To the design office,

Our national plant-protection service sends small teams out to spray terraces and orchards that tractors can't reach. We want to tender for 5,000 bare frames a year for a folding, four-rotor crop-spraying drone with a 10 litre tank. Our workshops fit the motors, propellers, pump, battery and flight controller.

Take-off mass is 26 kg, with 10 kg of liquid and a 4 kg battery. Each motor pulls up to 150 N and sits in a clamp 50 mm long for 40 mm round tube. Its cables are 10 mm thick in a bundle and end in a 16 x 8 mm plug. Propellers are 30 inch, with at least 200 mm between neighbouring discs.

Folded, the frame must go into a 700 mm cube. It may weigh 7 kg. One person unfolds it without tools in two minutes. People will lean on a folded arm, so allow 100 N at its tip. It must survive 3 g landings when full, stand full on a 20 degree slope, and keep the tank and its outlet 150 mm off the stubble.

The battery is 200 x 120 x 90 mm, 50.4 V when full, with an AS150U plug. It gives 60 A in hover and 150 A at peak. The 100 g controller must be shielded from vibration of 40 Hz and up. The pump takes six M4 screws in three rows 25 mm apart, spaced 69, 82 and 69 mm. Its hose fitting is G1/4. We fill from cans, so the opening must be 75 mm or more and stop lumps over 2 mm.

Expect pesticide, rain, sun and mud. A depot must be able to change a broken outer arm with hand tools and standard metric screws.

Among bids that comply, price decides: a middle-priced product, not a luxury. We understand that you mould, machine, cut sheet and weld, and have suppliers for castings, forgings, tube, composites, rubber, springs, electronics and hollow plastics.

## Design

The propellers set the size. Thirty inches is 762 mm, so discs 200 mm apart put neighbouring motors 962 mm apart, 680 mm from the centre. Half a motor clamp adds 25, so the tube tips must lie at least 705 mm out. I take 735, which puts the motors at 710.

At full pull each arm then bends with 150 N x 0.55 m = 82 N m where it enters the hub. A 3 g landing is 26 kg x 29.4 = 765 N, or 191 N a leg. Liquid and battery alone are 14 kg, or 412 N; I allow 420.

**Where four long arms go**

The frame spans 1,470 mm and must fit in 700, so each arm needs a fold. Folding down is compact, but leaves each motor 530 - 375 = 155 mm above the mud, with a 381 mm blade to keep off the ground. Folding sideways keeps the motors high. Mirrored pairs fail, because two 400 mm tubes would share the 434 mm between their pivots. So all four fold the same way round, each along its own side. The hinges are then identical, and one set of moulds serves 20,000 a year.

The pivots sit 335 mm along the arms. Neighbouring hinges are 335 x √2 = 474 apart, which takes a 400 mm outer arm. Folded tubes lie 285 mm from the centre line. With the 56 mm rim of the lock sleeve, the plan is 625 mm square.

The inner tubes are aluminium 6061-T6, 40 x 3, since they are drilled and tapped. At the outer root bolt, 86 N m on about 2,370 mm³ gives 36 MPa nominal. The outer tubes are bought carbon, 40 x 37. Aluminium of the same section would add about 80 g an arm.

**A hinge that acts like a tube**

The obvious lock is a side latch opposite the pivot. Flight bending there is vertical, though, and 150 N x 0.37 m = 55 N m, so it would go through two lugs 36 mm apart: 55 N m / 0.036 = 1.5 kN on each. A play of 0.1 mm there is 1 mm at the motor.

Instead the outer tube swings into an open half-round cradle. The moving half carries the missing sector of the cradle's thread. A hand-turned sleeve screws over both, and its cone closes them on the tube. In flight the pivot only guides. The weakest section is the open cradle just outside its block: 55 N m on about 2,100 mm³ is 26 MPa, a quarter of the strength of conditioned PA6-GF30. The cone seats with 2 mm of travel left for wear.

Both halves and the sleeve are glass-filled nylon mouldings. The moving half is moulded over the carbon tube and keyed through twelve holes, so nothing is glued. The sleeve's thread is 2 mm deep, too deep to strip off a core, and we have no unscrewing mould. It is therefore turned in a moulded blank.

A folded arm must stay put in the truck. Four disc springs press the ear on its lug with 1,200 N. At a friction of 0.27, and mean radii of 6.5 and 4.3 mm on its two faces, that holds 3.5 N m, or 9 N at the motor. Springs keep that up when nylon creeps. Each hinge also carries a flat nylon finger that points at the next arm's folded tip.

**One hub, and fourteen kilos between the legs**

The hub is one PA6-GF30 moulding with ribs under its deck. Slides core the four arm sockets, 78 mm deep. A deep core needs draft but a tube needs a straight seat, so each tube bears on four straight lands with drafted wall between them. Two M4 through bolts hold each tube. Spacer sleeves stop the squeeze at 0.4 mm.

The ASA canopy comes from another mould and shrinks differently. Its farthest screws are 305 mm apart, so the M3 screws get 4 mm holes.

The tank could hang from the hub, but its landing load would then climb into the hub and come back down through the leg sockets. I hang it on two braces clamped to the legs, with a screw pinning each ring so that friction never carries it alone. The legs are 20 x 1.5 aluminium tube, splayed 20 degrees. At the pin hole in the socket, 191 N x 167 mm on about 330 mm³ gives 97 MPa, against a yield of 240.

The tank is blow moulded in HDPE, which stands the chemicals. Thirteen blind inserts are moulded in with the wall closed behind them, so no screw can leak. The necks need accurate threads, so they are injection moulded and welded on. Polyethylene shrinks unevenly, and the hangers have slots for 1% of the tank's size. The battery lies on a laser-cut plate on top, released by a quarter-turn catch.

**Power and cables**

An AS150U socket, rated 70 A and 150 A peak, sits in a housing on one leg. Two 8 AWG leads run through grommets to a power board with M6 terminals. Pump and controller are fused. The motors are not, since a blown fuse would drop the aircraft, so pulling the battery plug is the only isolator. A short in the motors' circuit must be broken by protection inside your battery, which you have yet to confirm.

Motor cables run inside the arms. The spacers at the root leave 14 mm on either side. Folding parts the two bores by 2 x 28 x sin 67.5° = 52 mm, so each harness needs that much slack.

The controller rides on four silicone balls of 0.4 N/mm. With 140 g on them they resonate at 17 Hz. Balls of 0.8 N/mm would sag about 0.4 mm less, but resonate at 24 Hz and let a little over half of the 40 Hz through, which is hardly a shield.

**Building and mending**

Inserts go into the hub first, then inner arms, outer arms, sockets and legs. The finished tank is held between the legs while the upper braces slide up under it. Lower braces, skids and feet follow, then the board, controller plate and canopy. To change an outer arm, the depot unplugs its motor under the canopy and takes out one M6 screw and nut. Tube and moving hinge half are replaced together.

**Against the brief**

- Folded size: met, 625 x 625 x 605 mm.
- Mass: 6.2 kg estimated, to be weighed.
- Disc gap: met, 710 x √2 - 762 = 242 mm.
- Motor seat and cables: met, plain 40 mm tube, and 14 mm for a 10 mm bundle. Beside a spacer the 16 mm wide plug has √(17² - 8²) - 3 = 12 mm for its 8.
- Full motor pull: to be tested. The sections worked above have ample margin, but the hub's sockets and the nylon's fatigue are unproven.
- Leaning on a folded arm: missed. I estimate 90 MPa in the ear against 100 to 110 for conditioned nylon. It is no carrying handle. That is too near breaking for a person's weight, so each finger must reach on under the next arm's motor clamp and prop its folded tube from below. Its room under the clamp, its bending and its screws have to be worked out.
- 3 g landing: to be tested. The legs hold by the sum above, and at twice that, 194 MPa, if one skid takes it all; sockets and inserts need a drop test.
- Slope: met. Even with all the mass at arm height, atan(242/530) is 24 degrees.
- Ground clearance: met, 195 mm under the outlet cap, before your hose fitting.
- Tank: about 10.2 litres estimated, to be filled and measured. Shrinking 1% more each way would leave 9.9, so the body must be enlarged before its mould is cut. With an even parison I expect the wall to thin to about 0.7 mm beside a strap groove, so the parison must be programmed and first shots gauged there. The liquid's centre lies about 23 mm behind the hub's axis, which the controller must trim.
- Filling: met, 82 mm clear inside the strainer and 1.5 mm slots.
- Pump screws and G1/4 port: met, M4 inserts 69, 82 and 69 mm apart in rows 25 mm apart, and a G1/4 thread in the outlet cap.
- Battery: met, a plate 225 mm long, 135 mm between the strap slots and 107 mm of height under the leads.
- Current: the socket meets it; the board's heating is to be tested.
- Vibration: to be tested. At 40 Hz the balls pass 1/((40/17)² - 1) = 22%, and less above that.
- Unfolding in two minutes: no tools, about six turns a sleeve; to be timed.
- Weather and chemicals: to be tested. The hinge bores lie open when folded, so four 6 mm drains in the hub's floor let the water out. The power board above them also needs a protective coating, which isn't in the model yet.
- Arm change with hand tools and metric screws: met, eight M3 for the canopy and one M6 with its nut for the arm.
- Price: not costed.

**Open points**

The model below still has the short fingers, the tank before enlarging and the uncoated power board.

- Folded tips: these hold up the release, since someone could fall.

design.py (build123d, millimetres) builds the pieces and their assembly, and ends with product, the parts list, where each made piece names the folder of its shop programs. Its other words: bodies: what moves as one, the first standing still; joins: how the copies of a body hold; joints: a tree, each at 0 in the pose drawn; stops: copies that meet at the end of a range; followers: pushed along until they touch; springs: their two ends; cables: drawn only; order: each copy with the way it comes from, and how far; show: about six seconds of the product at work; carries: the load of its use; yearly: how many are made in a year; spec: the ratings, loads, sizes and flows of such a product; tools: tool points with their payload. Part 1 of 3:

FILE: design.py
"""Folding four-arm frame for a 10 litre crop-spraying drone, as it is sold: no motors, battery or pump."""
import functools
import math

from build123d import *


# ---- Mouldings
WALL = 3
DRAFT = 1
RIB_DRAFT = 0.5
CLEAR = {3: 3.4, 4: 4.5}  # clearance holes
WASHER_T = 0.8  # ISO 7089, M4
INSERT_L = {3: 6, 4: 6}  # heat-set inserts, 1 mm over the thread
INSERT_AIR = 2  # hole left under an insert
SHORT_INSERT = 4  # M3, in the walls of rings and housings
SLIT = 1.8  # of every clamp
LEAD_IN = 0.6  # of the tube seats, which are all moulded to size
STRETCH = 0.025  # share by which rubber pieces are stretched on their seats

# ---- Arms
ARM_Z = 530
ARM_ANGLES = (-45, 45, 135, 225)
ARM_D = 40  # motor seat for 40 mm tube clamps
ARM_SEAT = ARM_D + 0.25  # takes drawn tube of 40 +-0.15 with its coat
SEAT_LANDS, SEAT_LAND_W, SEAT_DRAFT = 4, 8, 0.6
INNER_WALL = 3  # one diameter of thread for the hinge screws
OUTER_BORE = 37
ROOT_R = 84  # from the centre to the inner tube's end
ROOT_BOLTS, ROOT_HEAD = (100, 138), 25.4  # cross bolts with lock nuts, and the seat under their heads
ROOT_WASHER = (12, 4.3, 1.6)  # DIN 7349, at both ends of each spacer
SPACER_D, SPACER_HOLE, SPACER_L = 6, 6.2, 55  # lets each bolt draw the socket 0.4 onto the tube, and no further
PIVOT_R, PIVOT_OFFSET = 335, 28
FOLD, FOLD_PAST = 135, 7  # from open to stowed, and on until the tube meets the next hinge
TIP = 400  # from the pivot
COLLAR_D, COLLAR_L, COLLAR_FLUTES = 53, 9, 72

# ---- Hinge: x along the arm from the pivot, which lies on the -y side
SOCKET_D, SOCKET_FROM, SOCKET_STOP = 47, -69, -7.5
SOCKET_SCREWS, SOCKET_BOSS_D, SOCKET_BOSS_R = (-58, -27.5), 8, 25
PORT_X, PORT_D, PORT_CAP_D = -42.5, 10, 15  # hose ports above and below, and their plugs
BLOCK_FROM, BLOCK_TO, BLOCK_SIDE, BLOCK_HALF = -4, 9, 28, 22.5
LUG_R, LUG_FROM, LUG_GAP = 9, -21, 14
LUG_CELLS = (((3, -20.5), (7, -23), (7, 4), (3, 4)), ((-2.5, -20.5), (1.4, -20), (1.4, 4), (-2, 4), (-2, -8), (-7.5, -8)), ((-6, -23), (-4, -21.3), (-9.3, -8), (-13.5, -8), (-15.5, -11)),
             ((-8, -27), (-7, -24.3), (-17, -12.5), (-18.3, -27)), ((-8, -28.7), (-18.4, -28.7), (-17.8, -35), (-4.5, -35)))
EAR_R, EAR_PLAY, EAR_FRONT, EAR_BLEND = 8, 0.3, 8.9, 1.8
EAR_GROOVES, EAR_GROOVE_W, EAR_GROOVE_DEEP = (-7.5, -2.5, 2.5, 7.5), 2.2, 2
EAR_CORES, EAR_CORE_TO = (((-21, 0), (-18.6, 0), 3.6), ((-21.4, 7.4), (-17.6, 8.3), 3), ((-21.4, -7.4), (-17.6, -8.3), 3)), 4.8  # y and z of each slot's ends, and its width
CABLE_BORE = 29
CRADLE_D, CRADLE_EDGE = ARM_D + 0.1, -7
CRADLE_LANDS = (20, 40)  # the cradle has draft between these, and is straight where the tube bears
SPIGOT_D, SPIGOT_TO, NOSE_FROM, NOSE_D, TONGUE_TO = 45, 62, 55, 42.2, 59
THREAD_D, THREAD_PITCH, THREAD_FROM, THREAD_TO = 49, 6, 16, 48
THREAD_CREST, THREAD_FLANK, THREAD_PLAY = 1.2, 30, 0.2
FLANGE_FROM, TUBE_FROM, PLUG_TO = -1, 8, 61
THROAT = FLANGE_FROM - 0.2
KEY_HOLES, KEY_D = (24, 39, 54), 4.5  # the plug is moulded through these holes of the tube
PIVOT_D, PIVOT_L, PIVOT_HOLE = 6, 55, 6.1
BUSH_OD, BUSH_HOLE, BUSH_L, BUSH_FLANGE, BUSH_T = 10, 10.2, 10, 14, 2
# The pinch bush slides in the lower lug, so that the springs press the ear on the upper lug and bend neither; its flats keep the ear from turning the nut
PINCH_D, PINCH_FLATS, PINCH_BUSH_L, PINCH_PLAY = 11, 9.2, 6.3, 0.2
# Two nested pairs of disc springs, rim to rim in a pocket of that lug, press with 1200 N: 3.5 N m hold a folded arm
DISC_D, DISC_BORE, DISC_T, DISC_CONE, DISC_POCKET = 12.5, 6.2, 0.7, 0.1, 3
FINGER_T, FINGER_DROP, FINGER_TO, FINGER_SCREW_Z = 4.4, 29, 61, 17

# ---- Lock sleeve: z from its mouth
SLEEVE_L, SLEEVE_D, SLEEVE_END_D = 63, 55, 50
SLEEVE_GRIP, SLEEVE_BAND = 44, 53.5
SLEEVE_FLUTES, SLEEVE_KNURLS, SLEEVE_PANELS = 36, 72, 3
SLEEVE_BORE, SLEEVE_SLIDE = SPIGOT_D + 0.5, ARM_D + 0.4
SLEEVE_RELIEF, SLEEVE_STOCK = (33, 43), 0.15  # run-out for the threading tool, and stock for the cone: the shop has no unscrewing mould
SLEEVE_PARK = BLOCK_TO + 12 * THREAD_PITCH
SLEEVE_HOME = BLOCK_TO + 2  # its cone closes on the nose here, with travel to spare for play and wear
LOCK_ANGLE = 360 * (SLEEVE_PARK - SLEEVE_HOME) / THREAD_PITCH

# ---- Hub and canopy: z from the arm axis
HUB_FACE, HUB_NOSE, HUB_SIDE, HUB_WAIST, HUB_CORNER = 161, 168, 143, 127, 7
HUB_BOTTOM, HUB_PAD, HUB_KEEL, HUB_TAPER = -38, -30, 100, 2.5
HUB_MOUTH = HUB_FACE + 1.5  # a flat seat for each root collar
GUSSETS, GUSSET_T, GUSSET_PITCH, GUSSET_FOOT = 5, 5, 9.6, 3
NICHE_HALF, NICHE_R, NICHE_TOP = 26.5, 152, -2  # under each socket the wall is set back, behind the gussets
RIM, RIM_CORNER = ((135, 27), (166, -1)), 10  # y and z of the seam, where it falls toward each nose
TROUGH_Y = 137  # from here out the deck drops to the bottom, so that the wall can follow cheeks and flutes
WELL = 80  # from the centre to each of its eight sides
WEEP_D, WEEP_SPOT = 6, (50, 50)  # drains in its floor, one under each arm's cable way
RIBS_X, RIBS_Y, RIB_T = (0, 32, 64, 97, 125), (0, 26, 49, 83, 112), 2.2
FLUTE_PITCH, FLUTES, FLUTE_W, FLUTE_TOP, FLUTE_DEEP = 10, 6, 5, -12, 3
CHEEK_DEEP, CHEEK_FLANK = 3.5, 40  # sunk round each corner of the noses
CHEEK_NOSE = ((30.5, -48), (37.5, -19.5), (68, -0.5), (68, -48))  # x and z on the nose
CHEEK_SIDE = ((42, -48), (42, -1.5), (85, -6), (85, -48))  # across the arm and z, on the arm's face
GASKET_T, GASKET_FREE, GASKET_SKIRT = 1.6, 2, 1.5  # Shore 40, squeezed and as pressed
CANOPY_WALL, CANOPY_DRAFT, CANOPY_EDGE = 2.2, 1.5, 4
NOSE_SCREW, NEAR_WING_SCREW, FAR_WING_SCREW = (50, 144), (127, -54), (131, 80)
CANOPY_SEAT, FAR_WING_SEAT = 28, 35
CANOPY_HOLE, CANOPY_BOSS = 4, 10.6  # wide holes for the M3 screws, since canopy and hub don't shrink alike
CANOPY_WELL = 6.5  # at its floor: a screw's head has as much room as its shank
# Stations along the canopy: y, height of the crown, height of the wings, x of the ridge, x of the flank's foot, depth of the valleys
CROWN = ((-182, 31, 31, 102, 130, 0), (-162, 39, 39, 102, 130, 0), (-140, 47, 46, 102, 130, 0), (-118, 55, 49, 101, 128, 0), (-85, 62, 45, 98, 122, 1),
         (-40, 68, 43, 94, 117, 2), (0, 72, 43, 89, 114, 3), (40, 75, 42, 83, 112, 4), (70, 75, 41, 77, 108, 4), (100, 71, 42, 70, 101, 4),
         (130, 61, 45, 63, 93, 3), (160, 44, 41, 56, 86, 1), (182, 31, 31, 52, 84, 0))
BOARD_W, BOARD_L, BOARD_R, BOARD_T, BOARD_Z = 100, 80, 4, 1.6, -28
BOARD_HOLES, BOARD_TERMINALS = (44, 34), ((-10, 12), (-10, -12))
FUSE_SPOTS, FUSE_PEG = ((44, 14), (44, -14)), 2.4  # blade fuse holders, which fingers reach past the controller plate
TERMINAL_W, TERMINAL_H, TERMINAL_THREAD = 13, 10, 8  # M6 terminals for the battery leads
TERMINAL_PINS, TERMINAL_PITCH, TERMINAL_HOLE = 5, 2.54, 1.475
EYE_W, EYE_T, EYE_END, EYE_TUBE, EYE_CRIMP, M6_WASHER_T = 11, 2, 20.5, 6.8, 9, 1.6  # ring terminal 10 mm2, M6
GROMMETS, BLIND_GROMMETS = ((-64, 12), (-64, -12)), ((64, 12), (64, -12))  # for the battery leads, and shut until pump and sensors are wired
GROMMET_HOLE, GROMMET_BORE, GROMMET_D, GROMMET_BARB, GROMMET_PANEL, GROMMET_LIP = 12, 6.5, 15, 0.7, 1.5, 2
GROMMET_NECK, GROMMET_SLEEVE = 9.6, 4.5
TRAY_W, TRAY_L, TRAY_T, TRAY_HOLES = 76, 132, 3, (22, 54)  # controller plate
TRAY_POST, POST_D, POST_WALL = 8, 18.5, 2.5  # hollow posts on the well's floor
TRAY_SLOT, TRAY_SLOT_SPOTS = (20, 6), [(x, y) for x in (-29, 29) for y in (-22, 22)]
DAMPER_D, DAMPER_H, DAMPER_HOLE, DAMPER_BEAD = 14, 11, 7, 0.8  # four of 0.4 N/mm carry plate and controller, 140 g, at 17 Hz

# ---- Landing gear: s runs down a leg from the hub's pad
LEG_D, LEG_WALL, LEG_Y, SPLAY = 20, 1.5, 66, 20
LEG_SEAT = LEG_D + 0.2  # moulded to size; every seat is slit, and closes on the leg
TRACK, SKID_L = 576, 484
FOOT_D, FOOT_MOUTH, FOOT_L, FOOT_END, FOOT_RINGS = 30, 25, 62, 5, (30, 46)
SKID_Z = FOOT_D / 2
LEG_SPAN = (ARM_Z + HUB_PAD - SKID_Z) / math.cos(math.radians(SPLAY))
LEG_X = TRACK / 2 - LEG_SPAN * math.sin(math.radians(SPLAY))
LEG_FROM, LEG_L = 9, 495
RING_D, RING_L, RING_BOSS = 26, 25, 15
MOUNT_L, MOUNT_T, MOUNT_HOLES, MOUNT_EAR, MOUNT_RIBS = 43, 4, (14, 17), 36, (-8.5, -2.5, 3.5)
PILOT_H, PILOT_T, PILOT_PLAY = 1.6, 2.4, 0.15  # on the socket's flange, between four ribs of the hub
CLAMP_R, CLAMP_D, CLAMP_HALF = 15.5, 9, 7  # ears of the slit clamps
MOUNT_PIN_S = 28  # a screw enters the leg here, as at the upper brace, so that the tank never hangs by friction alone
UPPER_BRACE_S, LOWER_BRACE_S = 186, 379
BEAM_W, BEAM_H, BEAM_RAIL, BEAM_RUNGS, BEAM_SCREW = 13, 15, 2.5, (-28, -9, 9, 28), 48
HANGER_W, HANGER_T, HANGER_DROP, HANGER_CHEEK = 22, 4, 19, 2.5
HANGER_SLOT, HANGER_WASHER = (9, 6.5), (15, 5.3, 1)  # takes up 1 % of the tank's size, both ways
TEE_D, TEE_L, TEE_UP, TEE_BOSS, TEE_GAP, TEE_EDGE = 25, 38, 30, 13, 1, 0.8
TEE_SCREWS = (0, 22)  # up the leg from the skid's axis
STANDOFF_FLATS, STANDOFF_L, STANDOFF_HOLE = 5.5, 22, 6.5  # lies across each tube as the nut of both tee screws, keyed in both halves
STANDOFF_SEAT = STANDOFF_L / 2 + 0.15  # leaves the halves 0.3 to close on the tube
HOLDER_S, HOLDER_L, HOLDER_T, HOLDER_IN, HOLDER_OUT = 77, 54, 13.5, -12.5, 30  # two alike make a flat housing round the leg and the battery socket
HOLDER_CORNER, HOLDER_BEVEL, HOLDER_WALL, HOLDER_SADDLES = 8, 6, 2.4, (-9, 9)
HOLDER_GAP = 0.5  # the halves meet at their outer edge, and each has so far to close on the leg
HOLDER_SCREW, HOLDER_SEAT = (15.5, 22), 4.5
PLUG_X, PLUG_W, PLUG_L, PLUG_DEEP, PLUG_PITCH = 18.5, 15, 34, 22, 20  # AS150U battery socket
PLUG_FRONT, PLUG_STEP, PLUG_SHOULDER = -HOLDER_T - 0.5, 0.8, 2.5  # its shoulder lies between the halves

# ---- Tank: in the product's frame
TANK_WALL, TANK_EDGE, DENT_EDGE, DENT_LIP, TANK_PARTING = 3, 6, 2, 1.5, 316
TANK_TOP, TANK_BOTTOM = 374, 224
TANK_LEAN = 14.5  # of the near face
TANK_FRONT = (0, -163, TANK_PARTING)
# Three corners of each slanted facet on the right side
TANK_FACETS = (((157, 0, 316), (157, 100, 316), (156, 0, 338)), ((156, 0, 338), (156, 100, 338), (142, 0, 374)), ((158, 0, 316), (158, 100, 316), (81, 0, 225)),
               ((120, -151, 364), (130, -164, 315), (158, -133, 316)), ((130, -164, 315), (46, -131, 238), (81, -91, 225)), ((0, -162, 266), (50, -162, 266), (0, -131, 238)),
               ((157, 96, 316), (50, 268, 316), (144, 110, 374)), ((0, 275, 316), (50, 275, 316), (0, 273, 374)),
               ((0, 276, 316), (50, 276, 316), (0, 60, 225)), ((158, 94, 316), (50, 268, 316), (81, 60, 225)))
FALL_Y, FALL = 135, 7  # behind the bay the top falls away
STEP_Y, STEP_Z = -98, 363
BAY_HALF, BAY_TO, BAY_END, BAY_Z = 99, 128, 145, 354
APRON, APRON_Z = ((55, -200), (55, -158), (76, -115), (38, -115), (27, -140)), 348  # drains the bay toward the gutter
STRAP_X = (70, 80)
PAD_DEEP, PAD_TOP, PAD_HALF, PAD_FLARE, PAD_SLOPE = 10, 22, 39, 12.5, 16  # its floor leans with the face; its top is measured up that from the parting
GUTTER_HALF = 9
PAD_POINTS = ((34.5, 10), (41, -15), (34.5, -40))  # the M4 inserts for a pump or radar, across and up the pad
TANK_NUTS, NUT_HEAD, NUT_GROOVE = {4: (7, 10, 6.5), 5: (8, 12.5, 8.5)}, 2, 0.6  # blind inserts with hexagon heads, moulded in: across flats, length, thread
HANGER_X, HANGER_Z, NOTCH_HALF = 139, 330, 14
CHIN_HALF, CHIN_Z, CHIN_TO = 61, 238, -70
FILLER_Y, FILLER_D, FILLER_TOP, FILLER_BORE = 208, 106, 400, 86
OUTLET_Y, OUTLET_D, OUTLET_END, OUTLET_BORE = 32, 36, 206, 22
BLOW_Y, BLOW_Z, BLOW_D = 279, 319, 14  # the blow pin's neck in the far wall, shut by a welded plug
NECK_FLANGE, NECK_PLAY = 5, 0.15  # filler and outlet necks are moulded apart, and welded into openings in the tank
NECK_PITCH, NECK_CREST, NECK_DEEP, NECK_FLANK, NECK_THREAD = 4, 1.2, 1.1, 35, (2.5, 12)  # two turns, so far from the neck's end
CAP_PLAY, CAP_GRIP, CAP_THREAD = 0.1, 0.65, (5, 13)  # the caps' threads are shallow enough to strip off their cores
SEAL_T, SEAL_GRIP, SEAL_BEAD = 1.7, 1.2, 2.9  # cap gaskets: as squeezed, how much wider than the bead that keeps them, and how deep that lies
FILLER_SEAL = (FILLER_D - 2 * CAP_GRIP + SEAL_GRIP, FILLER_BORE + 7, 2.5)  # closed-cell EPDM sponge
OUTLET_SEAL = (OUTLET_D - 2 * CAP_GRIP + SEAL_GRIP, OUTLET_BORE + 1, 2)  # solid EPDM, so that the cap with the hose comes up hard
CAP_WALL, CAP_D, CAP_SKIRT = 3, 112, 25
CAP_LOBES, CAP_LOBE_D, CAP_LOBE_W, CAP_LOBE_FROM = 6, 123, 40, -14
DRAIN_D, DRAIN_SKIRT, DRAIN_BOSS, DRAIN_PORT = 43, 15, 18, 13.16  # G1/4 port for a 12 mm hose fitting
STRAINER_H, STRAINER_RIM, STRAINER_WALL = 48, FILLER_BORE + 6, 1.4
PLATE_W, PLATE_L, PLATE_Y, PLATE_T = 186, 225, 9.5, 1.9
PLATE_TONGUES, FAR_TONGUE_HALF = (24, 9), (12, 10)
CHEVRONS, CHEVRON_PITCH, CHEVRON = 9, 21, ((17, -98.5), (52, -67.5))
STRAP_SLOTS, SLOT_W = ((-79.5, 37), (0, 53), (79.5, 37)), 5
PLATE_PLAY = 0.2  # all round the catch's hub, and in the keeper
CATCH_Y, CATCH_D, CATCH_H, CATCH_TURN = -124, 11.6, 8, 90
WING, WING_H, WING_LEAD = ((0, -3.4), (13, -7), (21, -4), (21, 6), (13, 9), (0, 3.2)), 7.4, 0.7
CATCH_FLOAT, CATCH_LIFT = 0.3, 0.65  # the hub hangs clear of the tank, so the spring presses the wing on the plate; it can rise until it meets the screw's head
CATCH_PIN, CATCH_SHOULDER, CATCH_THREAD, CATCH_HEAD = 5, 6, 5.5, 9  # shoulder screw
SPRING_D, SPRING_H = 8, 2.8  # wave spring, as fitted
PIP_SPOT, PIP_D, PIP_H, PIP_FLANK = (12.5, 2.5), 3, 0.5, 35  # detent under the wing, in a hole of the plate: 0.3 N m
STOP_R, STOP_ARC, STOP_H = 8.1, (110, 140), 4  # lug behind the hub, which runs between two stops in the plate
KEEPER_Y, KEEPER_W, KEEPER_L, KEEPER_H, KEEPER_SCREW = 132, 54, 16, 5.6, 20.5
KEEPER_SET, KEEPER_FLARE = 2.75, 12  # it is set on the tongue, either way by 1 % of the tank's size; the plate can be tilted so far under its lip
KEEPER_FINS, KEEPER_RAMP = (-9, 0, 9), 22  # a plate that misses the lip lies so high on these that the catch can't shut

LOW = (Align.CENTER, Align.CENTER, Align.MIN)
ALONG_X = Plane.YZ
UP, DOWN = (0, 0, 1), (0, 0, -1)
FAR = 600


def tan(degrees):
    return math.tan(math.radians(degrees))


def rod(a, b, d, d_end=None):
    """A cylinder or cone from point a to point b."""
    way = Vector(b) - Vector(a)
    plane = Plane(a, z_dir=way)
    return Solid.make_cylinder(d / 2, way.length, plane) if d_end in (None, d) else Solid.make_cone(d / 2, d_end / 2, way.length, plane)


def pin(a, b, d, draft=RIB_DRAFT):
    """A boss or core pin, d across at a, that tapers toward b."""
    return rod(a, b, d, d - 2 * tan(draft) * (Vector(b) - Vector(a)).length)


def block(x0, x1, y0, y1, z0, z1):
    return Solid.make_box(x1 - x0, y1 - y0, z1 - z0, Plane((x0, y0, z0)))


def outline(points, radius=0.0):
    """A flat face through the points, with round corners."""
    turning = sum(a[0] * b[1] - b[0] * a[1] for a, b in zip(points, (*points[1:], points[0])))
    face = Face(Wire.make_polygon(points if turning > 0 else points[::-1]))
    return face.fillet_2d(radius, face.vertices()) if radius else face


def oblong(x0, x1, y0, y1, radius=0.0):
    return outline(((x0, y0), (x1, y0), (x1, y1), (x0, y1)), radius)


def slot_face(length, width):
    with BuildSketch(mode=Mode.PRIVATE) as slot:
        SlotOverall(length, width)
    return slot.sketch.face()


def hexagon(flats):
    return outline([tuple(Vector(flats / math.sqrt(3), 0).rotate(Axis.Z, 60 * k))[:2] for k in range(6)])


def sector(r, start, end):
    """A slice of a disc, between two angles."""
    arc = Edge.make_circle(r, start_angle=start, end_angle=end)
    return Face(Wire([Edge.make_line((0, 0), arc @ 0), arc, Edge.make_line(arc @ 1, (0, 0))]))


def prism(face, start, end, draft=0.0, plane=Plane.XY):
    """The face, laid on the plane's level start and drawn to its level end; with draft it narrows on the way."""
    solid = Solid.extrude(face.moved(Pos(0, 0, start)), Vector(0, 0, end - start))
    if draft:
        sides = [f for f in solid.faces() if abs(f.normal_at().Z) < 0.5]
        solid = solid.draft(sides, Plane((0, 0, start), z_dir=(0, 0, end - start)), draft)
    return solid.moved(plane.location)


def parted(face, low, high, draft=DRAFT, at=0.0, plane=Plane.XY):
    """The face drawn both ways from the parting."""
    return prism(face, at, high, draft, plane).fuse(prism(face, at, low, draft, plane))


def turned(points):
    """A body turned about z from (radius, z) points."""
    return Solid.revolve(outline(points).moved(Plane.XZ.location), 360, Axis.Z)


def mirrored(half):
    """An outline from its right half."""
    return [*half, *((-x, y) for x, y in reversed(half) if x)]


def corners(x, y):
    return [(x, y), (-x, y), (-x, -y), (x, -y)]


def facing(at, way):
    """The place of a screw, nut or insert whose z points that way."""
    return Plane(at, z_dir=way).location


def tube_seat(d, mouth, end):
    """A seat for a tube along z: a lead-in, then straight."""
    return turned(((0, mouth), (d / 2 + LEAD_IN, mouth), (d / 2, mouth + math.copysign(LEAD_IN, end - mouth)), (d / 2, end), (0, end))).moved(Rot(0, 0, 37))


def arm_seat(mouth, end):
    """A deep seat along z: the tube bears on straight lands, and the wall between them has draft."""
    wide = ARM_SEAT + 0.3 + 2 * abs(end - mouth) * tan(SEAT_DRAFT)
    half = ARM_SEAT / 2 * math.sin(math.pi / SEAT_LANDS - SEAT_LAND_W / ARM_SEAT)
    relief = prism(oblong(ARM_D / 4, ARM_D, -half, half), mouth, end, SEAT_DRAFT) & pin((0, 0, mouth), (0, 0, end), wide, SEAT_DRAFT).moved(Rot(0, 0, 180))
    return tube_seat(ARM_SEAT, mouth, end).fuse(*(relief.moved(Rot(0, 0, (k + 0.5) * 360 / SEAT_LANDS)) for k in range(SEAT_LANDS)))


def insert_hole(at, way, size):
    return rod(at, Vector(at) + Vector(way) * (INSERT_L[size] + INSERT_AIR), size + 1)


# ---------------------------------------------------------------- Hub
ARMS = [Rot(0, 0, angle) for angle in ARM_ANGLES]
CANOPY_SPOTS = [*((x, y, CANOPY_SEAT) for x, y in corners(*NOSE_SCREW)), *((side * x, y, seat) for (x, y), seat in ((NEAR_WING_SCREW, CANOPY_SEAT), (FAR_WING_SCREW, FAR_WING_SEAT)) for side in (1, -1))]
MOUNT_SPOTS = [(x + dx, y + dy) for x, y in corners(LEG_X, LEG_Y) for dx, dy in corners(*MOUNT_HOLES)]


def hub_plan(inset=0.0):
    """Eight sides and a waist."""
    across, nose = (HUB_FACE - inset) * math.sqrt(2), HUB_NOSE - inset
    side, waist = HUB_SIDE - inset, HUB_WAIST - inset
    half = ((across - nose, -nose), (side, side - across), (waist, 0), (side, across - side), (across - nose, nose))
    return outline(mirrored(half), max(HUB_CORNER - inset, 2))


def below(profile, lift=0.0, radius=0.0):
    """All that lies under a line, level over the middle and lower at both noses."""
    (y0, z0), (y1, z1) = profile
    half = ((y0, z0 + lift), (y1, z1 + lift), (FAR, z1 + lift), (FAR, -FAR))
    face = outline(mirrored(half))
    return prism(face.fillet_2d(radius, face.vertices().group_by(Axis.Y)[-1]) if radius else face, -FAR, FAR, plane=ALONG_X)


def below_seam(lift=0.0):
    return below(RIM, lift, RIM_CORNER)


def hub_skin(inset=0.0):
    """Widest at the deck, and tapered under it."""
    return prism(hub_plan(inset), 0, 40, DRAFT).fuse(prism(hub_plan(inset), 0, HUB_BOTTOM, HUB_TAPER))


def hub_face(reach, turn=0):
    """The tapered wall of the near nose, or of the arm beside it: x across, y up and z out."""
    return Plane(Rot(0, 0, turn) * Pos(0, -reach, 0) * Rot(90 + HUB_TAPER, 0, 0))


def sunk(points, face, deep, wall=0.0):
    """A panel with bevelled sides in a face of the hub, or with a wall what stands behind it."""
    floor = outline(points).outer_wire().offset_2d(wall * tan(45 - CHEEK_FLANK / 2) - deep * tan(CHEEK_FLANK), Kind.INTERSECTION)
    return prism(Face(floor), -deep - wall, 1, -CHEEK_FLANK, face)


def nose_panels(wall=0.0):
    """The fluted panel and both cheeks of each nose."""
    half = ((FLUTES - 1) * FLUTE_PITCH + FLUTE_W) / 2 + FLUTE_DEEP * tan(CHEEK_FLANK)
    nose = hub_face(HUB_NOSE)
    panels = [sunk(mirrored(((half, -48), (half, FLUTE_TOP))), nose, FLUTE_DEEP, wall)]
    for side in (1, -1):
        panels += [sunk([(side * x, z) for x, z in CHEEK_NOSE], nose, CHEEK_DEEP, wall), sunk([(-side * t, z) for t, z in CHEEK_SIDE], hub_face(HUB_FACE, side * 45), CHEEK_DEEP, wall)]
    return [panel.moved(Rot(0, 0, turn)) for panel in panels for turn in (0, 180)]


def flute_lands():
    """The ribs between the flutes."""
    land = prism(oblong(-FLUTE_W / 2 - 0.4, FLUTE_W / 2 + 0.4, HUB_BOTTOM - 5, FLUTE_TOP), -FLUTE_DEEP - 0.5, -0.8, 15)
    return [land.moved(Rot(0, 0, turn) * hub_face(HUB_NOSE).location * Pos((k - FLUTES / 2) * FLUTE_PITCH, 0)) for k in range(1, FLUTES) for turn in (0, 180)]


def troughs(wall=0.0):
    """Both noses are open from above"""
    return [prism(oblong(-FAR, FAR, *sorted((side * (TROUGH_Y - wall), side * FAR))), 0, HUB_BOTTOM + WALL - 2 * wall, RIB_DRAFT) for side in (1, -1)]


def niche(wall=0.0):
    """Under an arm's socket, along x."""
    return prism(oblong(NICHE_R - wall, FAR, -NICHE_HALF - wall, NICHE_HALF + wall), NICHE_TOP + wall, HUB_BOTTOM - 2, DRAFT if wall else -RIB_DRAFT)


def well(grow=0.0):
    reach = (WELL + grow - 1) / math.cos(math.pi / 8)
    return outline([(reach * math.cos((k + 0.5) * math.pi / 4), reach * math.sin((k + 0.5) * math.pi / 4)) for k in range(8)], 8 + grow)


def root_core():
    """Arm socket and cable way, along x."""
    return arm_seat(HUB_MOUTH, ROOT_R).fuse(pin((0, 0, ROOT_R + 1), (0, 0, WELL - 5), CABLE_BORE + 3)).moved(ALONG_X.location)


def socket_gusset(y):
    """A thick rib that curves out from the hub's bottom edge to the rim of an arm's collar, along x."""
    foot, reach = NICHE_R + GUSSET_FOOT, HUB_MOUTH - 0.3 - NICHE_R - GUSSET_FOOT
    rise = -HUB_BOTTOM - math.sqrt((COLLAR_D / 2) ** 2 - y ** 2) + 4
    r = (rise ** 2 + reach ** 2) / (2 * reach)
    web = prism(oblong(NICHE_R - 2, foot + reach, y - GUSSET_T / 2, y + GUSSET_T / 2), NICHE_TOP + 1, HUB_BOTTOM, RIB_DRAFT)
    return web.cut(rod((foot + r, -FAR, HUB_BOTTOM - 2), (foot + r, FAR, HUB_BOTTOM - 2), 2 * r))


@functools.cache
def hub_moulding():
    floor, rim = HUB_BOTTOM + WALL, WALL + 0.8
    with BuildPart() as hub:
        # Sunk cheeks and a fluted panel on both noses, and a niche under each arm
        add(hub_skin())
        add([panel.cut(*flute_lands()) for panel in nose_panels()], mode=Mode.SUBTRACT)
        add([niche().moved(arm) for arm in ARMS], mode=Mode.SUBTRACT)
        # Rim wall over the deck, and round the troughs
        inside = prism(hub_plan(rim), 0, 41, -RIB_DRAFT).fuse(prism(hub_plan(rim), 0, floor, HUB_TAPER))
        over_deck = block(-FAR, FAR, -TROUGH_Y, TROUGH_Y, WALL / 2, FAR).fuse(*troughs(), *(block(-FAR, FAR, *sorted((side * TROUGH_Y, side * FAR)), 0, FAR) for side in (1, -1)))
        add((inside & over_deck).cut(*nose_panels(WALL)), mode=Mode.SUBTRACT)
        # Grid of ribs under the deck
        under = prism(hub_plan(rim + 0.4), 0, HUB_BOTTOM - 1, -RIB_DRAFT).fuse(prism(oblong(-160, 160, -78, 78), 0, HUB_BOTTOM - 1, -DRAFT))
        ribs = [prism(oblong(x - RIB_T / 2, x + RIB_T / 2, -170, 170), 1, HUB_PAD, RIB_DRAFT) for x in {s * x for x in RIBS_X for s in (1, -1)}]
        ribs += [prism(oblong(-170, 170, y - RIB_T / 2, y + RIB_T / 2), 1, HUB_PAD, RIB_DRAFT) for y in {s * y for y in RIBS_Y for s in (1, -1)}]
        add((under & block(-FAR, FAR, -FAR, FAR, -FAR, -WALL / 2)).cut(*ribs, *troughs(WALL), *(niche(WALL).moved(arm) for arm in ARMS)), mode=Mode.SUBTRACT)
        # Well, arm sockets and bosses
        bosses = [prism(well(WALL + 0.8), 0, HUB_BOTTOM, DRAFT), *(pin((x, y, -1), (x, y, HUB_PAD), 9.6) for x, y in MOUNT_SPOTS)]
        sockets = [rod((WELL - 3, 0, 0), (HUB_MOUTH, 0, 0), SOCKET_D + 0.4).moved(arm) for arm in ARMS]
        for arm in ARMS:
            bosses += [pin((r, 0, math.copysign(15, end)), (r, 0, end), 10.4).moved(arm) for r in ROOT_BOLTS for end in (ROOT_HEAD, HUB_PAD)]
            bosses += [socket_gusset((k - (GUSSETS - 1) / 2) * GUSSET_PITCH).moved(arm) for k in range(GUSSETS)]
        bosses += [pin((x, y, floor - 1 if abs(y) > TROUGH_Y else 0), (x, y, seat), 9.4) for x, y, seat in CANOPY_SPOTS]
        add(bosses + sockets)
        posts = [*(pin((x, y, floor - 1), (x, y, BOARD_Z), 8) for x, y in corners(*BOARD_HOLES)), *(pin((x, y, HUB_BOTTOM), (x, y, TRAY_POST), POST_D, DRAFT) for x, y in corners(*TRAY_HOLES))]
        add(prism(well(), floor, 41, -DRAFT), mode=Mode.SUBTRACT)
        add(posts)
        # Seam, and the flanks cut back over the legs
        flank = ((HUB_SIDE + 2, 1), (HUB_SIDE - 10, HUB_PAD), (HUB_KEEL, HUB_PAD), (HUB_KEEL - 1, HUB_BOTTOM - 1), (170, HUB_BOTTOM - 1), (170, 1))
        add(hub_skin(-1).cut(below_seam(-GASKET_T), hub_skin(WALL + 1.2)), mode=Mode.SUBTRACT)
        over_legs = prism(oblong(-FAR, FAR, -HUB_KEEL, HUB_KEEL), 2, HUB_BOTTOM - 2, -DRAFT)
        add([prism(outline([(side * x, z) for x, z in flank]), -FAR, FAR, plane=Plane.XZ) & over_legs for side in (1, -1)], mode=Mode.SUBTRACT)
        # Holes
        holes = [insert_hole((x, y, HUB_PAD), (0, 0, 1), 4) for x, y in MOUNT_SPOTS]
        holes += [pin((x, y, HUB_PAD + INSERT_L[4]), (x, y, -WALL / 2), 4.8).cut(*sockets) for x, y in MOUNT_SPOTS]
        holes += [insert_hole(spot, DOWN, 3) for spot in CANOPY_SPOTS]
        holes += [pin((x, y, seat - INSERT_L[3]), (x, y, WALL / 2), 3.8) for x, y, seat in CANOPY_SPOTS]
        holes += [pin((x, y, HUB_BOTTOM), (x, y, -WALL / 2), 4.5) for x, y in corners(*NOSE_SCREW)]
        holes += [insert_hole((x, y, BOARD_Z), (0, 0, -1), 3) for x, y in corners(*BOARD_HOLES)]
        holes += [rod((x, y, HUB_BOTTOM), (x, y, floor), WEEP_D) for x, y in corners(*WEEP_SPOT)]
        for x, y in corners(*TRAY_HOLES):
            holes += [pin((x, y, HUB_BOTTOM), (x, y, TRAY_POST - TRAY_T), POST_D - 2 * POST_WALL, DRAFT), rod((x, y, 0), (x, y, TRAY_POST), DAMPER_HOLE)]
        for x, y in GROMMETS + BLIND_GROMMETS:
            holes += [rod((x, y, HUB_BOTTOM), (x, y, floor), GROMMET_HOLE), pin((x, y, floor + 1), (x, y, HUB_BOTTOM + GROMMET_PANEL), GROMMET_D + 3, 10)]
        for arm in ARMS:
            holes += [root_core().moved(arm)]
            holes += [rod((r, 0, ROOT_HEAD), (r, 0, HUB_PAD), CLEAR[4]).moved(arm) for r in ROOT_BOLTS]
        add(holes, mode=Mode.SUBTRACT)
    return hub.part


@functools.cache
def make_hub():
    with BuildPart() as hub:
        add(hub_moulding())
        add([rod((r, 0, ROOT_HEAD), (r, 0, HUB_PAD), SPACER_HOLE).moved(arm) for arm in ARMS for r in ROOT_BOLTS], mode=Mode.SUBTRACT)
    return hub.part


def make_canopy_gasket():
    """Squeezed between the hub's rim and the canopy; a skirt inside the rim keeps it in place"""
    with BuildPart() as gasket:
        add(prism(hub_plan(0.6), -20, 30) & below_seam(GASKET_FREE - GASKET_T).cut(below_seam(-GASKET_T)))
        add(prism(hub_plan(WALL + 1), -20, 30) & below_seam(-GASKET_T / 2).cut(below_seam(-GASKET_T - GASKET_SKIRT)))
        add(prism(hub_plan(WALL + 2.2), -20, 30), mode=Mode.SUBTRACT)
    return gasket.part


def crown_section(y, crown, wing, ridge, foot, valley):
    """Three crests between two flat wings."""
    rise, flank = crown - wing, foot - ridge
    half = [(0, crown), (0.27 * ridge, crown - valley / 2), (0.55 * ridge, crown - valley), (0.8 * ridge, crown - valley / 2), (ridge, crown - valley / 3 - rise / 50),
            (ridge + 0.3 * flank, crown - 0.22 * rise), (ridge + 0.6 * flank, wing + 0.36 * rise), (foot, wing + 0.04 * rise), (foot + 16, wing), (165, wing - 2)]
    points = [Vector(x, y, z) for x, z in [*((-x, z) for x, z in half[:0:-1]), *half]]
    marks = (0, 22, 44, 66, 82, 92, 102, 115, 132, 160)
    return Wire([Edge.make_spline(points, parameters=[*(160 - m for m in marks[:0:-1]), *(160 + m for m in marks)])])


@functools.cache
def roof(wall=0.0):
    """The canopy's top face, or the face a wall under it."""
    if not wall:
        return Shell.make_loft([crown_section(*station) for station in CROWN]).faces()[0]
    top, steps = roof(), [k / 48 for k in range(49)]
    down = -math.copysign(wall, top.normal_at(0.5, 0.5).Z)
    return Face.make_surface_from_array_of_points([[top.position_at(u, v) + top.normal_at(u, v) * down for u in steps] for v in steps], tol=0.05)


@functools.cache
def canopy_body(wall=0.0):
    """The canopy as a solid that runs on under its rim, or with a wall the room in it."""
    low = RIM[1][1]
    with BuildPart() as body:
        add(prism(hub_plan(wall - 0.5), low - 4, 90, CANOPY_DRAFT) & Solid.extrude(roof(wall), Vector(0, 0, -120)))
        if not wall:
            fillet(body.faces().filter_by(GeomType.BSPLINE).sort_by(SortBy.AREA)[-1].edges(), CANOPY_EDGE)
    return body.part


@functools.cache
def make_canopy():
    with BuildPart() as canopy:
        add(canopy_body())
        bosses = [pin((x, y, 60), (x, y, seat), CANOPY_BOSS) for x, y, seat in CANOPY_SPOTS]
        add(canopy_body(CANOPY_WALL).cut(*bosses), mode=Mode.SUBTRACT)
        add(below_seam(), mode=Mode.SUBTRACT)
        for x, y, seat in CANOPY_SPOTS:
            add(pin((x, y, seat + CANOPY_WALL), (x, y, 60), CANOPY_WELL, -RIB_DRAFT), mode=Mode.SUBTRACT)
            add(rod((x, y, 60), (x, y, 0), CANOPY_HOLE), mode=Mode.SUBTRACT)
    return canopy.part


def make_controller_tray():
    """Takes the flight controller, with slots for its ties"""
    with BuildPart() as tray:
        with BuildSketch():
            RectangleRounded(TRAY_W, TRAY_L, 10)
            with Locations(corners(*TRAY_HOLES)):
                Circle(DAMPER_HOLE / 2, mode=Mode.SUBTRACT)
            with Locations(TRAY_SLOT_SPOTS):
                SlotOverall(*TRAY_SLOT, rotation=90, mode=Mode.SUBTRACT)
        extrude(amount=TRAY_T)
    return tray.part


def make_power_board():
    """Battery in, four motors and two fused auxiliaries out"""
    with BuildPart() as board:
        with BuildSketch():
            RectangleRounded(BOARD_W, BOARD_L, BOARD_R)
            with Locations(corners(*BOARD_HOLES)):
                Circle(1.6, mode=Mode.SUBTRACT)
            with Locations(*FUSE_SPOTS):
                Circle(FUSE_PEG / 2, mode=Mode.SUBTRACT)
            with Locations(*BOARD_TERMINALS):
                with GridLocations(TERMINAL_PITCH, TERMINAL_PITCH, TERMINAL_PINS, TERMINAL_PINS):
                    Circle(TERMINAL_HOLE / 2, mode=Mode.SUBTRACT)
        extrude(amount=BOARD_T)
    return board.part


# ---------------------------------------------------------------- Arms
PIVOT = Vector(0, -PIVOT_OFFSET, 0)
QUARTERS = [Rot(90 * k, 0, 0) for k in range(4)]  # about the arm
PORTS = QUARTERS[::2]
FINGER_SPOTS = [((BLOCK_FROM + BLOCK_TO) / 2, side * FINGER_SCREW_Z) for side in (1, -1)]
INNER_L = PIVOT_R + SOCKET_STOP - ROOT_R


def make_inner_tube():
    """Along x from the hub's end."""
    pivot = PIVOT_R - ROOT_R
    with BuildPart() as tube:
        with BuildSketch(ALONG_X):
            Circle(ARM_D / 2)
            Circle(ARM_D / 2 - INNER_WALL, mode=Mode.SUBTRACT)
        extrude(amount=INNER_L)
        add([rod((r - ROOT_R, 0, -ARM_D), (r - ROOT_R, 0, ARM_D), SPACER_HOLE) for r in ROOT_BOLTS], mode=Mode.SUBTRACT)
        add([rod((pivot + x, 0, 10), (pivot + x, 0, ARM_D), 3).moved(turn) for x in SOCKET_SCREWS for turn in QUARTERS], mode=Mode.SUBTRACT)
        add(rod((pivot + PORT_X, 0, -ARM_D), (pivot + PORT_X, 0, ARM_D), PORT_D), mode=Mode.SUBTRACT)
    return tube.part


def make_root_collar():
    with BuildPart() as collar:
        with BuildSketch():
            Circle(COLLAR_D / 2)
            Circle(ARM_D * (1 - STRETCH) / 2, mode=Mode.SUBTRACT)
        extrude(amount=COLLAR_L)
        chamfer(collar.edges().group_by(Axis.Z)[-1].sort_by(SortBy.RADIUS)[-1], 2)
        with BuildSketch(Plane.XY.offset(1.5)):
            with PolarLocations(COLLAR_D / 2, COLLAR_FLUTES):
                Rectangle(0.8, 0.8, rotation=45)
        extrude(amount=COLLAR_L, mode=Mode.SUBTRACT)
    return collar.part


def helix_cut(r_tip, r_wide, tip, first, turns, pitch=THREAD_PITCH, flank=THREAD_FLANK, lean=0.0):
    """Right-handed groove of a thread about z, one solid a turn: tip wide at r_tip, opening toward r_wide; its lower corner lies further out by lean."""
    wide = tip + 2 * abs(r_wide - r_tip) * tan(flank)
    section = outline(((r_tip + lean, lean * tan(flank) - tip / 2), (r_wide, -wide / 2), (r_wide, wide / 2), (r_tip, tip / 2))).moved(Plane.XZ.location)
    turn = Solid.sweep(section, Wire([Edge.make_helix(pitch, pitch, r_tip)]), is_frenet=True)
    return [turn.moved(Pos(0, 0, first + k * pitch)) for k in range(turns)]

@functools.cache
def lock_barrel():
    """Spigot and thread that the two hinge halves share, along x."""
    root, crest = SPIGOT_D / 2, THREAD_D / 2
    slope = (crest - root) * tan(THREAD_FLANK)
    gap = THREAD_PITCH - THREAD_CREST - 2 * slope
    with BuildPart() as barrel:
        add(turned(((0, 4), (root - 0.1, 4), (root - 0.1, THREAD_FROM - slope), (crest, THREAD_FROM), (crest, THREAD_TO - slope), (root - 0.1, THREAD_TO), (root - 0.1, NOSE_FROM), (NOSE_D / 2, SPIGOT_TO), (0, SPIGOT_TO))).moved(Rot(0, 0, 37)))
        for groove in helix_cut(root, crest + 0.3, gap, BLOCK_TO + THREAD_PITCH / 2, 7):
            add(groove, mode=Mode.SUBTRACT)
    return barrel.part.moved(ALONG_X.location)


def cradle(end):
    """The room that the outer tube swings into: along x from the throat, open toward -y."""
    (near, far), r = CRADLE_LANDS, CRADLE_D / 2
    opened = (far - near) * tan(RIB_DRAFT)
    bed = turned(((0, THROAT), (r, THROAT), (r, near), (r + opened, far), (r + opened, end), (0, end))).moved(ALONG_X.location)
    jaw = ((-1, r - 0.1), (-8, r + 0.2), (-19.5, LUG_GAP), (-FAR, LUG_GAP))
    mouth = outline([*jaw, *((y, -z) for y, z in reversed(jaw))])
    return bed.fuse(prism(mouth, THROAT, BLOCK_TO, plane=ALONG_X), prism(mouth, BLOCK_TO, end, -RIB_DRAFT, ALONG_X))


def ear_plan():
    """The ear from above: a knuckle, and a web that widens along its tangents to the flange."""
    root, heel, toe = CRADLE_EDGE - 0.3, Vector(FLANGE_FROM, CRADLE_EDGE - 0.3), Vector(EAR_FRONT, 4 - PIVOT_OFFSET)
    back, front = (PIVOT + (spot - PIVOT).normalized().rotate(Axis.Z, turn * math.degrees(math.acos(EAR_R / (spot - PIVOT).length))) * EAR_R for spot, turn in ((heel, 1), (toe, -1)))
    with BuildSketch() as plan:
        with BuildLine():
            Polyline(front, toe, (EAR_FRONT, root), heel, back)
            ThreePointArc(back, PIVOT - (0, EAR_R), front)
        make_face()
    return plan.sketch.face()


def ear_room():
    """What the ear's web needs behind the throat when the arm is open."""
    return prism(ear_plan(), -LUG_GAP, LUG_GAP).moved(Pos(-0.4, 0, 0))


def lug_plan():
    """The block and its lugs, seen from above."""
    out = -PIVOT_OFFSET - LUG_R
    face = outline(((BLOCK_TO, BLOCK_SIDE), (BLOCK_TO, out), (LUG_FROM, out), (LUG_FROM + 2, -12), (BLOCK_FROM - 6, 0), (BLOCK_FROM, 0), (BLOCK_FROM, BLOCK_SIDE)))
    face = face.fillet_2d(LUG_R - 0.1, face.vertices().group_by(Axis.Y)[0].sort_by(Axis.X)[-1:])
    return face.fillet_2d(4, face.vertices().group_by(Axis.X)[0])


def pinch_section(grow=0.0):
    """Round, with two flats."""
    with BuildSketch() as section:
        Circle((PINCH_D + grow) / 2)
        Rectangle(PINCH_FLATS + grow, BUSH_FLANGE, mode=Mode.INTERSECT)
    return section.sketch.face()


def socket_core():
    """Tube socket and cable way, along x."""
    return arm_seat(SOCKET_FROM, SOCKET_STOP).fuse(pin((0, 0, SOCKET_STOP - 1), (0, 0, THROAT), CABLE_BORE + 6)).moved(ALONG_X.location)


def screw_pins(turn, end):
    """The cores for one row of the socket's screw holes."""
    return [rod((x, 0, ARM_D / 2 - 3), (x, 0, end), CLEAR[3]).moved(turn) for x in SOCKET_SCREWS]


def block_cores():
    """Pockets and insert holes in the block's far side, under the finger"""
    keep = rod((-FAR, 0, 0), (FAR, 0, 0), SPIGOT_D + 0.6)
    pockets = [prism(oblong(BLOCK_FROM + 2.2, BLOCK_TO - 2.2, *sorted((side * 1.2, side * (FINGER_SCREW_Z - 4))), 1), -BLOCK_SIDE, -15, DRAFT, Plane.XZ).cut(keep) for side in (1, -1)]
    holes = [insert_hole((x, BLOCK_SIDE, z), (0, -1, 0), 3).fuse(pin((x, BLOCK_SIDE - INSERT_L[3], z), (x, 8, z), 3.9)) for x, z in FINGER_SPOTS]
    return pockets + [hole.cut(rod((-FAR, 0, 0), (FAR, 0, 0), CRADLE_D + 3)) for hole in holes]


@functools.cache
def make_fixed_hinge():
    with BuildPart() as hinge:
        add(lock_barrel() & block(BLOCK_TO - 1, FAR, CRADLE_EDGE, FAR, -FAR, FAR))
        add(parted(lug_plan(), -BLOCK_HALF, BLOCK_HALF, RIB_DRAFT))
        r = SOCKET_D / 2
        add(turned(((0, SOCKET_FROM), (r - 0.6, SOCKET_FROM), (r, SOCKET_FROM + 0.6), (r, BLOCK_FROM - 1), (r - 2, BLOCK_FROM + 1.5), (0, BLOCK_FROM + 1.5))).moved(ALONG_X.location * Rot(0, 0, 45)))
        # Pockets between the spokes of each lug
        for side in (1, -1):
            floor = ((-FAR, LUG_GAP + 2.5), (-19, LUG_GAP + 2.5), (-9, BLOCK_HALF - 1), (FAR, BLOCK_HALF - 1), (FAR, 30), (-FAR, 30))
            over = prism(outline([(y, side * z) for y, z in floor]), -FAR, FAR, plane=ALONG_X)
            add([prism(outline(cell, 0.6), side * (BLOCK_HALF + 1), side * (LUG_GAP + 2), DRAFT) & over for cell in LUG_CELLS], mode=Mode.SUBTRACT)
        add(pin(PIVOT - (0, 0, LUG_GAP), PIVOT - (0, 0, BLOCK_HALF), DISC_D + 4.5, DRAFT))
        # Fork, with two hoops and a web round the socket between its lugs
        hoops = [rod((x, 0, 0), (x + 1.6, 0, 0), SOCKET_D + 9) for x in (LUG_FROM + 3, LUG_FROM + 8)]
        hoops += [block(LUG_FROM + 4, LUG_FROM + 9, -SOCKET_D / 2 - 4.3, 0, -0.8, 0.8)]
        add(block(LUG_FROM - 1, FLANGE_FROM, -FAR, -10, -LUG_GAP, LUG_GAP).cut(rod((SOCKET_FROM, 0, 0), (BLOCK_TO, 0, 0), SOCKET_D + 0.2), *hoops), mode=Mode.SUBTRACT)
        add(ear_room(), mode=Mode.SUBTRACT)
        for turn in QUARTERS:
            add([pin((x, 0, ARM_D / 2), (x, 0, SOCKET_BOSS_R), SOCKET_BOSS_D + 1.2, 8).moved(turn) for x in SOCKET_SCREWS])
        add([pin((PORT_X, 0, 19), (PORT_X, 0, SOCKET_D / 2 + 0.3), PORT_CAP_D + 1.4, 8).moved(turn) for turn in PORTS])
        # Bores
        add(socket_core(), mode=Mode.SUBTRACT)
        add([core for turn in QUARTERS for core in screw_pins(turn, 30)], mode=Mode.SUBTRACT)
        add(rod((PORT_X, 0, -30), (PORT_X, 0, 30), PORT_D), mode=Mode.SUBTRACT)
        add(cradle(SPIGOT_TO + 1), mode=Mode.SUBTRACT)
        add(rod(PIVOT, PIVOT + (0, 0, 30), BUSH_HOLE), mode=Mode.SUBTRACT)
        add(prism(pinch_section(PINCH_PLAY), 0, -30).moved(Pos(PIVOT)), mode=Mode.SUBTRACT)
        add(rod(PIVOT - (0, 0, BLOCK_HALF - DISC_POCKET), PIVOT - (0, 0, 30), DISC_D + 0.5), mode=Mode.SUBTRACT)
        add(block_cores(), mode=Mode.SUBTRACT)
    return hinge.part


def make_pinch_bush():
    """z = 0 on the springs"""
    with BuildPart() as bush:
        add(prism(pinch_section(), 0, PINCH_BUSH_L))
        chamfer(bush.faces().sort_by(Axis.Z)[-1].edges(), 0.3)
        Cylinder(PIVOT_HOLE / 2, PINCH_BUSH_L, align=LOW, mode=Mode.SUBTRACT)
    return bush.part


def make_port_plug():
    """Shuts the port for a spray hose; z = 0 on its boss."""
    stem, neck = SOCKET_D / 2 + 0.3 - ARM_D / 2 + INNER_WALL + 0.8, PORT_D * (1 + STRETCH) / 2
    with BuildPart() as plug:
        add(turned(((0, 1.6), (PORT_CAP_D / 2 - 0.5, 1.6), (PORT_CAP_D / 2, 1.1), (PORT_CAP_D / 2, 0), (neck, 0), (neck, -stem), (PORT_D / 2 + 0.5, -stem - 0.3),
                    (PORT_D / 2 - 0.5, -stem - 2), (PORT_D / 2 - 2, -stem - 2), (PORT_D / 2 - 2, -0.4), (0, -0.4))))
        with BuildSketch():
            SlotOverall(PORT_CAP_D + 4, 3.5, rotation=90)
            Circle(PORT_D / 2 + 1, mode=Mode.SUBTRACT)
        extrude(amount=1.2)
    return plug.part


def make_finger():
    """On the block's far side, in the hinge's frame."""
    face = BLOCK_SIDE + FINGER_T
    with BuildPart() as finger:
        heel, blade = BLOCK_FROM - 5, FINGER_T - FINGER_DROP
        front = ((BLOCK_TO, BLOCK_HALF), (BLOCK_FROM, BLOCK_HALF), (BLOCK_FROM, blade + 3), (heel, blade + 0.5), (heel, -FINGER_DROP), (BLOCK_TO, -FINGER_DROP))
        add(prism(outline(front), -BLOCK_SIDE, -FINGER_TO, 0.6, Plane.XZ))
        add(prism(outline(((face, 30), (face, blade + 1), (face + 1.2, blade), (FINGER_TO + 1, blade - 1.8), (FINGER_TO + 1, 30))), -FAR, FAR, plane=ALONG_X), mode=Mode.SUBTRACT)
        tip = ((BLOCK_TO + 1, 0), (BLOCK_TO + 1, FINGER_TO - 8), (BLOCK_TO - 5, FINGER_TO + 0.5), (heel + 3, FINGER_TO + 0.5), (heel - 1, face), (heel - 1, 0))
        add(prism(outline(tip), -40, 40), mode=Mode.INTERSECT)
        add([rod((x, 0, z), (x, face, z), CLEAR[3]) for x, z in FINGER_SPOTS], mode=Mode.SUBTRACT)
    return finger.part


@functools.cache
def make_outer_tube():
    """Roll-wrapped carbon tube, cut and drilled by its maker; in the hinge's frame."""
    with BuildPart() as tube:
        with BuildSketch(ALONG_X.offset(TUBE_FROM)):
            Circle(ARM_D / 2)
            Circle(OUTER_BORE / 2, mode=Mode.SUBTRACT)
        extrude(amount=TIP - TUBE_FROM)
        add([rod((x, 0, 10), (x, 0, ARM_D), KEY_D).moved(turn) for x in KEY_HOLES for turn in QUARTERS], mode=Mode.SUBTRACT)
    return tube.part


def ear_grooves():
    """Round the knuckle only, with round ends: none notches the web or its root."""
    r = EAR_R - EAR_GROOVE_DEEP
    core = rod(PIVOT - (0, 0, 20), PIVOT + (0, 0, 20), 2 * r).fuse(block(-r, r, -PIVOT_OFFSET, 0, -20, 20))
    for z in EAR_GROOVES:
        for x, end in ((-BLOCK_TO, -PIVOT_OFFSET), (BLOCK_TO, 2.5 - PIVOT_OFFSET)):
            slot = slot_face(FAR, EAR_GROOVE_W).moved(Pos(end - FAR / 2, z))
            yield prism(slot, 0, x, plane=ALONG_X).cut(core)


def ear_cores():
    """Blind slots with round ends keep the web from sinking, and leave its loaded front and edges whole"""
    for a, b, wide in EAR_CORES:
        with BuildSketch(mode=Mode.PRIVATE) as slot:
            SlotCenterPoint((Vector(a) + Vector(b)) / 2, b, wide)
        core = prism(slot.sketch.face(), -BLOCK_TO, EAR_CORE_TO, RIB_DRAFT, ALONG_X)
        yield core.fillet(wide / 2 - 0.3, core.faces().sort_by(Axis.X)[-1].edges())


def ear_blend():
    """The round corner between the ear and the tongue."""
    r, x = SPIGOT_D / 2 - 0.15, EAR_FRONT - 0.15
    section = outline(((0, TUBE_FROM - 2), (r + EAR_BLEND + 0.1, TUBE_FROM - 2), (r + EAR_BLEND + 0.1, x), (r, x), (r, x + 3), (0, x + 3)))
    section = section.fillet_2d(EAR_BLEND, section.vertices().sort_by_distance((r, x))[:1])
    ring = Solid.revolve(section.moved(Plane.XZ.location), 360, Axis.Z).moved(ALONG_X.location)
    return ring & block(0, FAR, -FAR, -10, 0.5 - LUG_GAP, LUG_GAP - 0.5)


def moving_hinge_body(to):
    """Flange, ear and threaded tongue, on a solid bar of the tube's size."""
    with BuildPart() as hinge:
        add(lock_barrel() & block(BLOCK_TO + 0.3, TONGUE_TO, -FAR, CRADLE_EDGE - 0.2, -FAR, FAR))
        add(rod((FLANGE_FROM, 0, 0), (to, 0, 0), ARM_D))
        add(ear_blend())
        add(parted(ear_plan(), EAR_PLAY - LUG_GAP, LUG_GAP - 0.01, RIB_DRAFT))
        add([*ear_grooves(), *ear_cores()], mode=Mode.SUBTRACT)
        add([pin(PIVOT + (0, 0, side * LUG_GAP), PIVOT, PIVOT_D - 0.2, DRAFT) for side in (1, -1)], mode=Mode.SUBTRACT)
    return hinge.part


def plug_core():
    return pin((-EAR_R, 0, 0), (PLUG_TO, 0, 0), CABLE_BORE + 0.7, 0.6)


@functools.cache
def make_moving_hinge():
    """Moulded into and onto the end of the carbon tube."""
    with BuildPart() as hinge:
        add(moving_hinge_body(PLUG_TO))
        add(plug_core(), mode=Mode.SUBTRACT)
        add(make_outer_tube(), mode=Mode.SUBTRACT)
        add(rod(PIVOT - (0, 0, LUG_GAP), PIVOT + (0, 0, LUG_GAP), PIVOT_HOLE), mode=Mode.SUBTRACT)
    return hinge.part


def cone_at(r, stock=0.0):
    """The point of that radius on the sleeve's cone, which squeezes spigot and tongue onto the tube."""
    slope = (SPIGOT_D / 2 - 0.1 - NOSE_D / 2) / (SPIGOT_TO - NOSE_FROM)
    return r, SPIGOT_TO - SLEEVE_HOME + (NOSE_D / 2 + 0.01 - stock - r) / slope


@functools.cache
def sleeve_blank():
    """As moulded, before it is bored and threaded."""
    big, small = SLEEVE_D / 2, SLEEVE_END_D / 2
    with BuildPart() as sleeve:
        add(turned(((SLEEVE_BORE / 2 - 0.15, 0), (big + 0.5, 0), (big + 0.5, 1), (big, 1.5), (big - 0.5, SLEEVE_GRIP), (small, SLEEVE_BAND), (small - 0.2, SLEEVE_L - 0.6), (small - 0.8, SLEEVE_L),
                    (SLEEVE_SLIDE / 2 + 0.6, SLEEVE_L), (SLEEVE_SLIDE / 2 + 0.1, SLEEVE_L - 0.5), cone_at(SLEEVE_SLIDE / 2, SLEEVE_STOCK), cone_at(SLEEVE_BORE / 2 - 0.6, SLEEVE_STOCK))))
        flute = rod((big + 0.6, 0, 4), (big + 0.3, 0, SLEEVE_BAND - 2), 2.6, 3.5)
        add([flute.moved(Rot(0, 0, k * 360 / SLEEVE_FLUTES)) for k in range(SLEEVE_FLUTES) if k * SLEEVE_PANELS % SLEEVE_FLUTES], mode=Mode.SUBTRACT)
        knurl = rod((small + 0.2, 0, SLEEVE_BAND + 0.5), (small + 0.1, 0, SLEEVE_L + 1), 1.1, 1.4)
        add([knurl.moved(Rot(0, 0, (k + 0.5) * 360 / SLEEVE_KNURLS)) for k in range(SLEEVE_KNURLS)], mode=Mode.SUBTRACT)
    return sleeve.part


@functools.cache
def make_lock_sleeve():
    bore, root = SLEEVE_BORE / 2, THREAD_D / 2 + THREAD_PLAY
    start, end = SLEEVE_RELIEF
    with BuildPart() as sleeve:
        add(sleeve_blank())
        add(turned(((0, -1), (bore + 2, -1), (bore, 1), cone_at(bore), cone_at(ARM_D / 2), (0, SLEEVE_L))).moved(Rot(0, 0, 37)), mode=Mode.SUBTRACT)
        add(rod((0, 0, start), (0, 0, end), 2 * root + 0.2).moved(Rot(0, 0, 37)), mode=Mode.SUBTRACT)
        for groove in helix_cut(root, bore - 0.3, THREAD_CREST + THREAD_PLAY, -THREAD_PITCH, 7):
            add(groove, mode=Mode.SUBTRACT)
    return sleeve.part


# ---------------------------------------------------------------- Landing gear
SPLAYED = Rot(0, -SPLAY, 0)  # z up a right-hand leg, x outward
LEG_BOLT_S = LEG_SPAN - TEE_SCREWS[1]
LEG_PINS = (MOUNT_PIN_S, UPPER_BRACE_S)


def clamp_ear(z):
    """A pair of ears along y on the inner side of a slit ring."""
    with BuildSketch(mode=Mode.PRIVATE) as ear:
        with Locations((-CLAMP_R + 2.5, z)):
            SlotOverall(CLAMP_D + 5, CLAMP_D)
    return parted(ear.sketch.face(), -CLAMP_HALF, CLAMP_HALF, plane=Plane.XZ)


def slit(start, end):
    """Through the inner side of a ring, drawn from start."""
    return prism(oblong(-30, 0, -SLIT / 2 - 0.2, SLIT / 2 + 0.2), start, end, 0.6)


def leg_seat(mouth, end):
    return tube_seat(LEG_SEAT, mouth, end)


def mount_core():
    """Leg seat, slit and cored neck, about the leg."""
    return leg_seat(-MOUNT_L, -LEG_FROM).fuse(pin((0, 0, -LEG_FROM - 1), (0, 0, 8), LEG_D - 3, DRAFT), slit(-MOUNT_L, -17))


def mount_pilot():
    """A rim that fits one cell of the hub's ribs; its flanks draw along the leg."""
    inset = RIB_T / 2 - (1 - HUB_PAD) * tan(RIB_DRAFT) + PILOT_PLAY
    (x0, x1), (y0, y1) = RIBS_X[3:5], RIBS_Y[2:4]
    outer, inner = (oblong(x0 + by - LEG_X, x1 - by - LEG_X, y0 + by - LEG_Y, y1 - by - LEG_Y, 11 - by) for by in (inset, inset + PILOT_T))
    return prism(outer, 0, PILOT_H, SPLAY + DRAFT).cut(prism(inner, 0, PILOT_H, -SPLAY - DRAFT))


@functools.cache
def leg_socket_moulding():
    """Origin where the leg's axis meets the hub."""
    half_x, half_y = MOUNT_HOLES[0] + 5.5, MOUNT_HOLES[1] + 5.5
    with BuildPart() as socket:
        add(rod((0, 0, 8), (0, 0, -MOUNT_L), RING_D).moved(SPLAYED))
        for x in MOUNT_RIBS:
            gusset = parted(oblong(x - 1.1, x + 1.1, -24, 5), -half_y + 1, half_y - 1, RIB_DRAFT, plane=Plane.XZ)
            add(gusset.cut(*(rod((-20, side * (half_y + 8), -25), (20, side * (half_y + 8), -25), 44) for side in (1, -1))).moved(SPLAYED))
        add(clamp_ear(-MOUNT_EAR).moved(SPLAYED))
        add(pin((LEG_D / 2, 0, -MOUNT_PIN_S), (RING_BOSS, 0, -MOUNT_PIN_S), 9.5, 8).moved(SPLAYED))
        split(bisect_by=Plane.XY.offset(-1), keep=Keep.BOTTOM)
        flange = outline(mirrored(((half_y, 0), (half_y, 0.09 - MOUNT_T), (0, -MOUNT_T - 0.15))))
        add(prism(flange, -half_x, half_x, plane=ALONG_X) & prism(outline(mirrored(((half_x - 4, -half_y), (half_x - 0.3, 4 - half_y), (half_x, 0), (half_x - 0.3, half_y - 4), (half_x - 4, half_y)))), 1, -10))
        add(mount_pilot())
        add(mount_core().moved(SPLAYED), mode=Mode.SUBTRACT)
        add(rod((-CLAMP_R, -10, -MOUNT_EAR), (-CLAMP_R, 10, -MOUNT_EAR), CLEAR[3]).moved(SPLAYED), mode=Mode.SUBTRACT)
    return socket.part
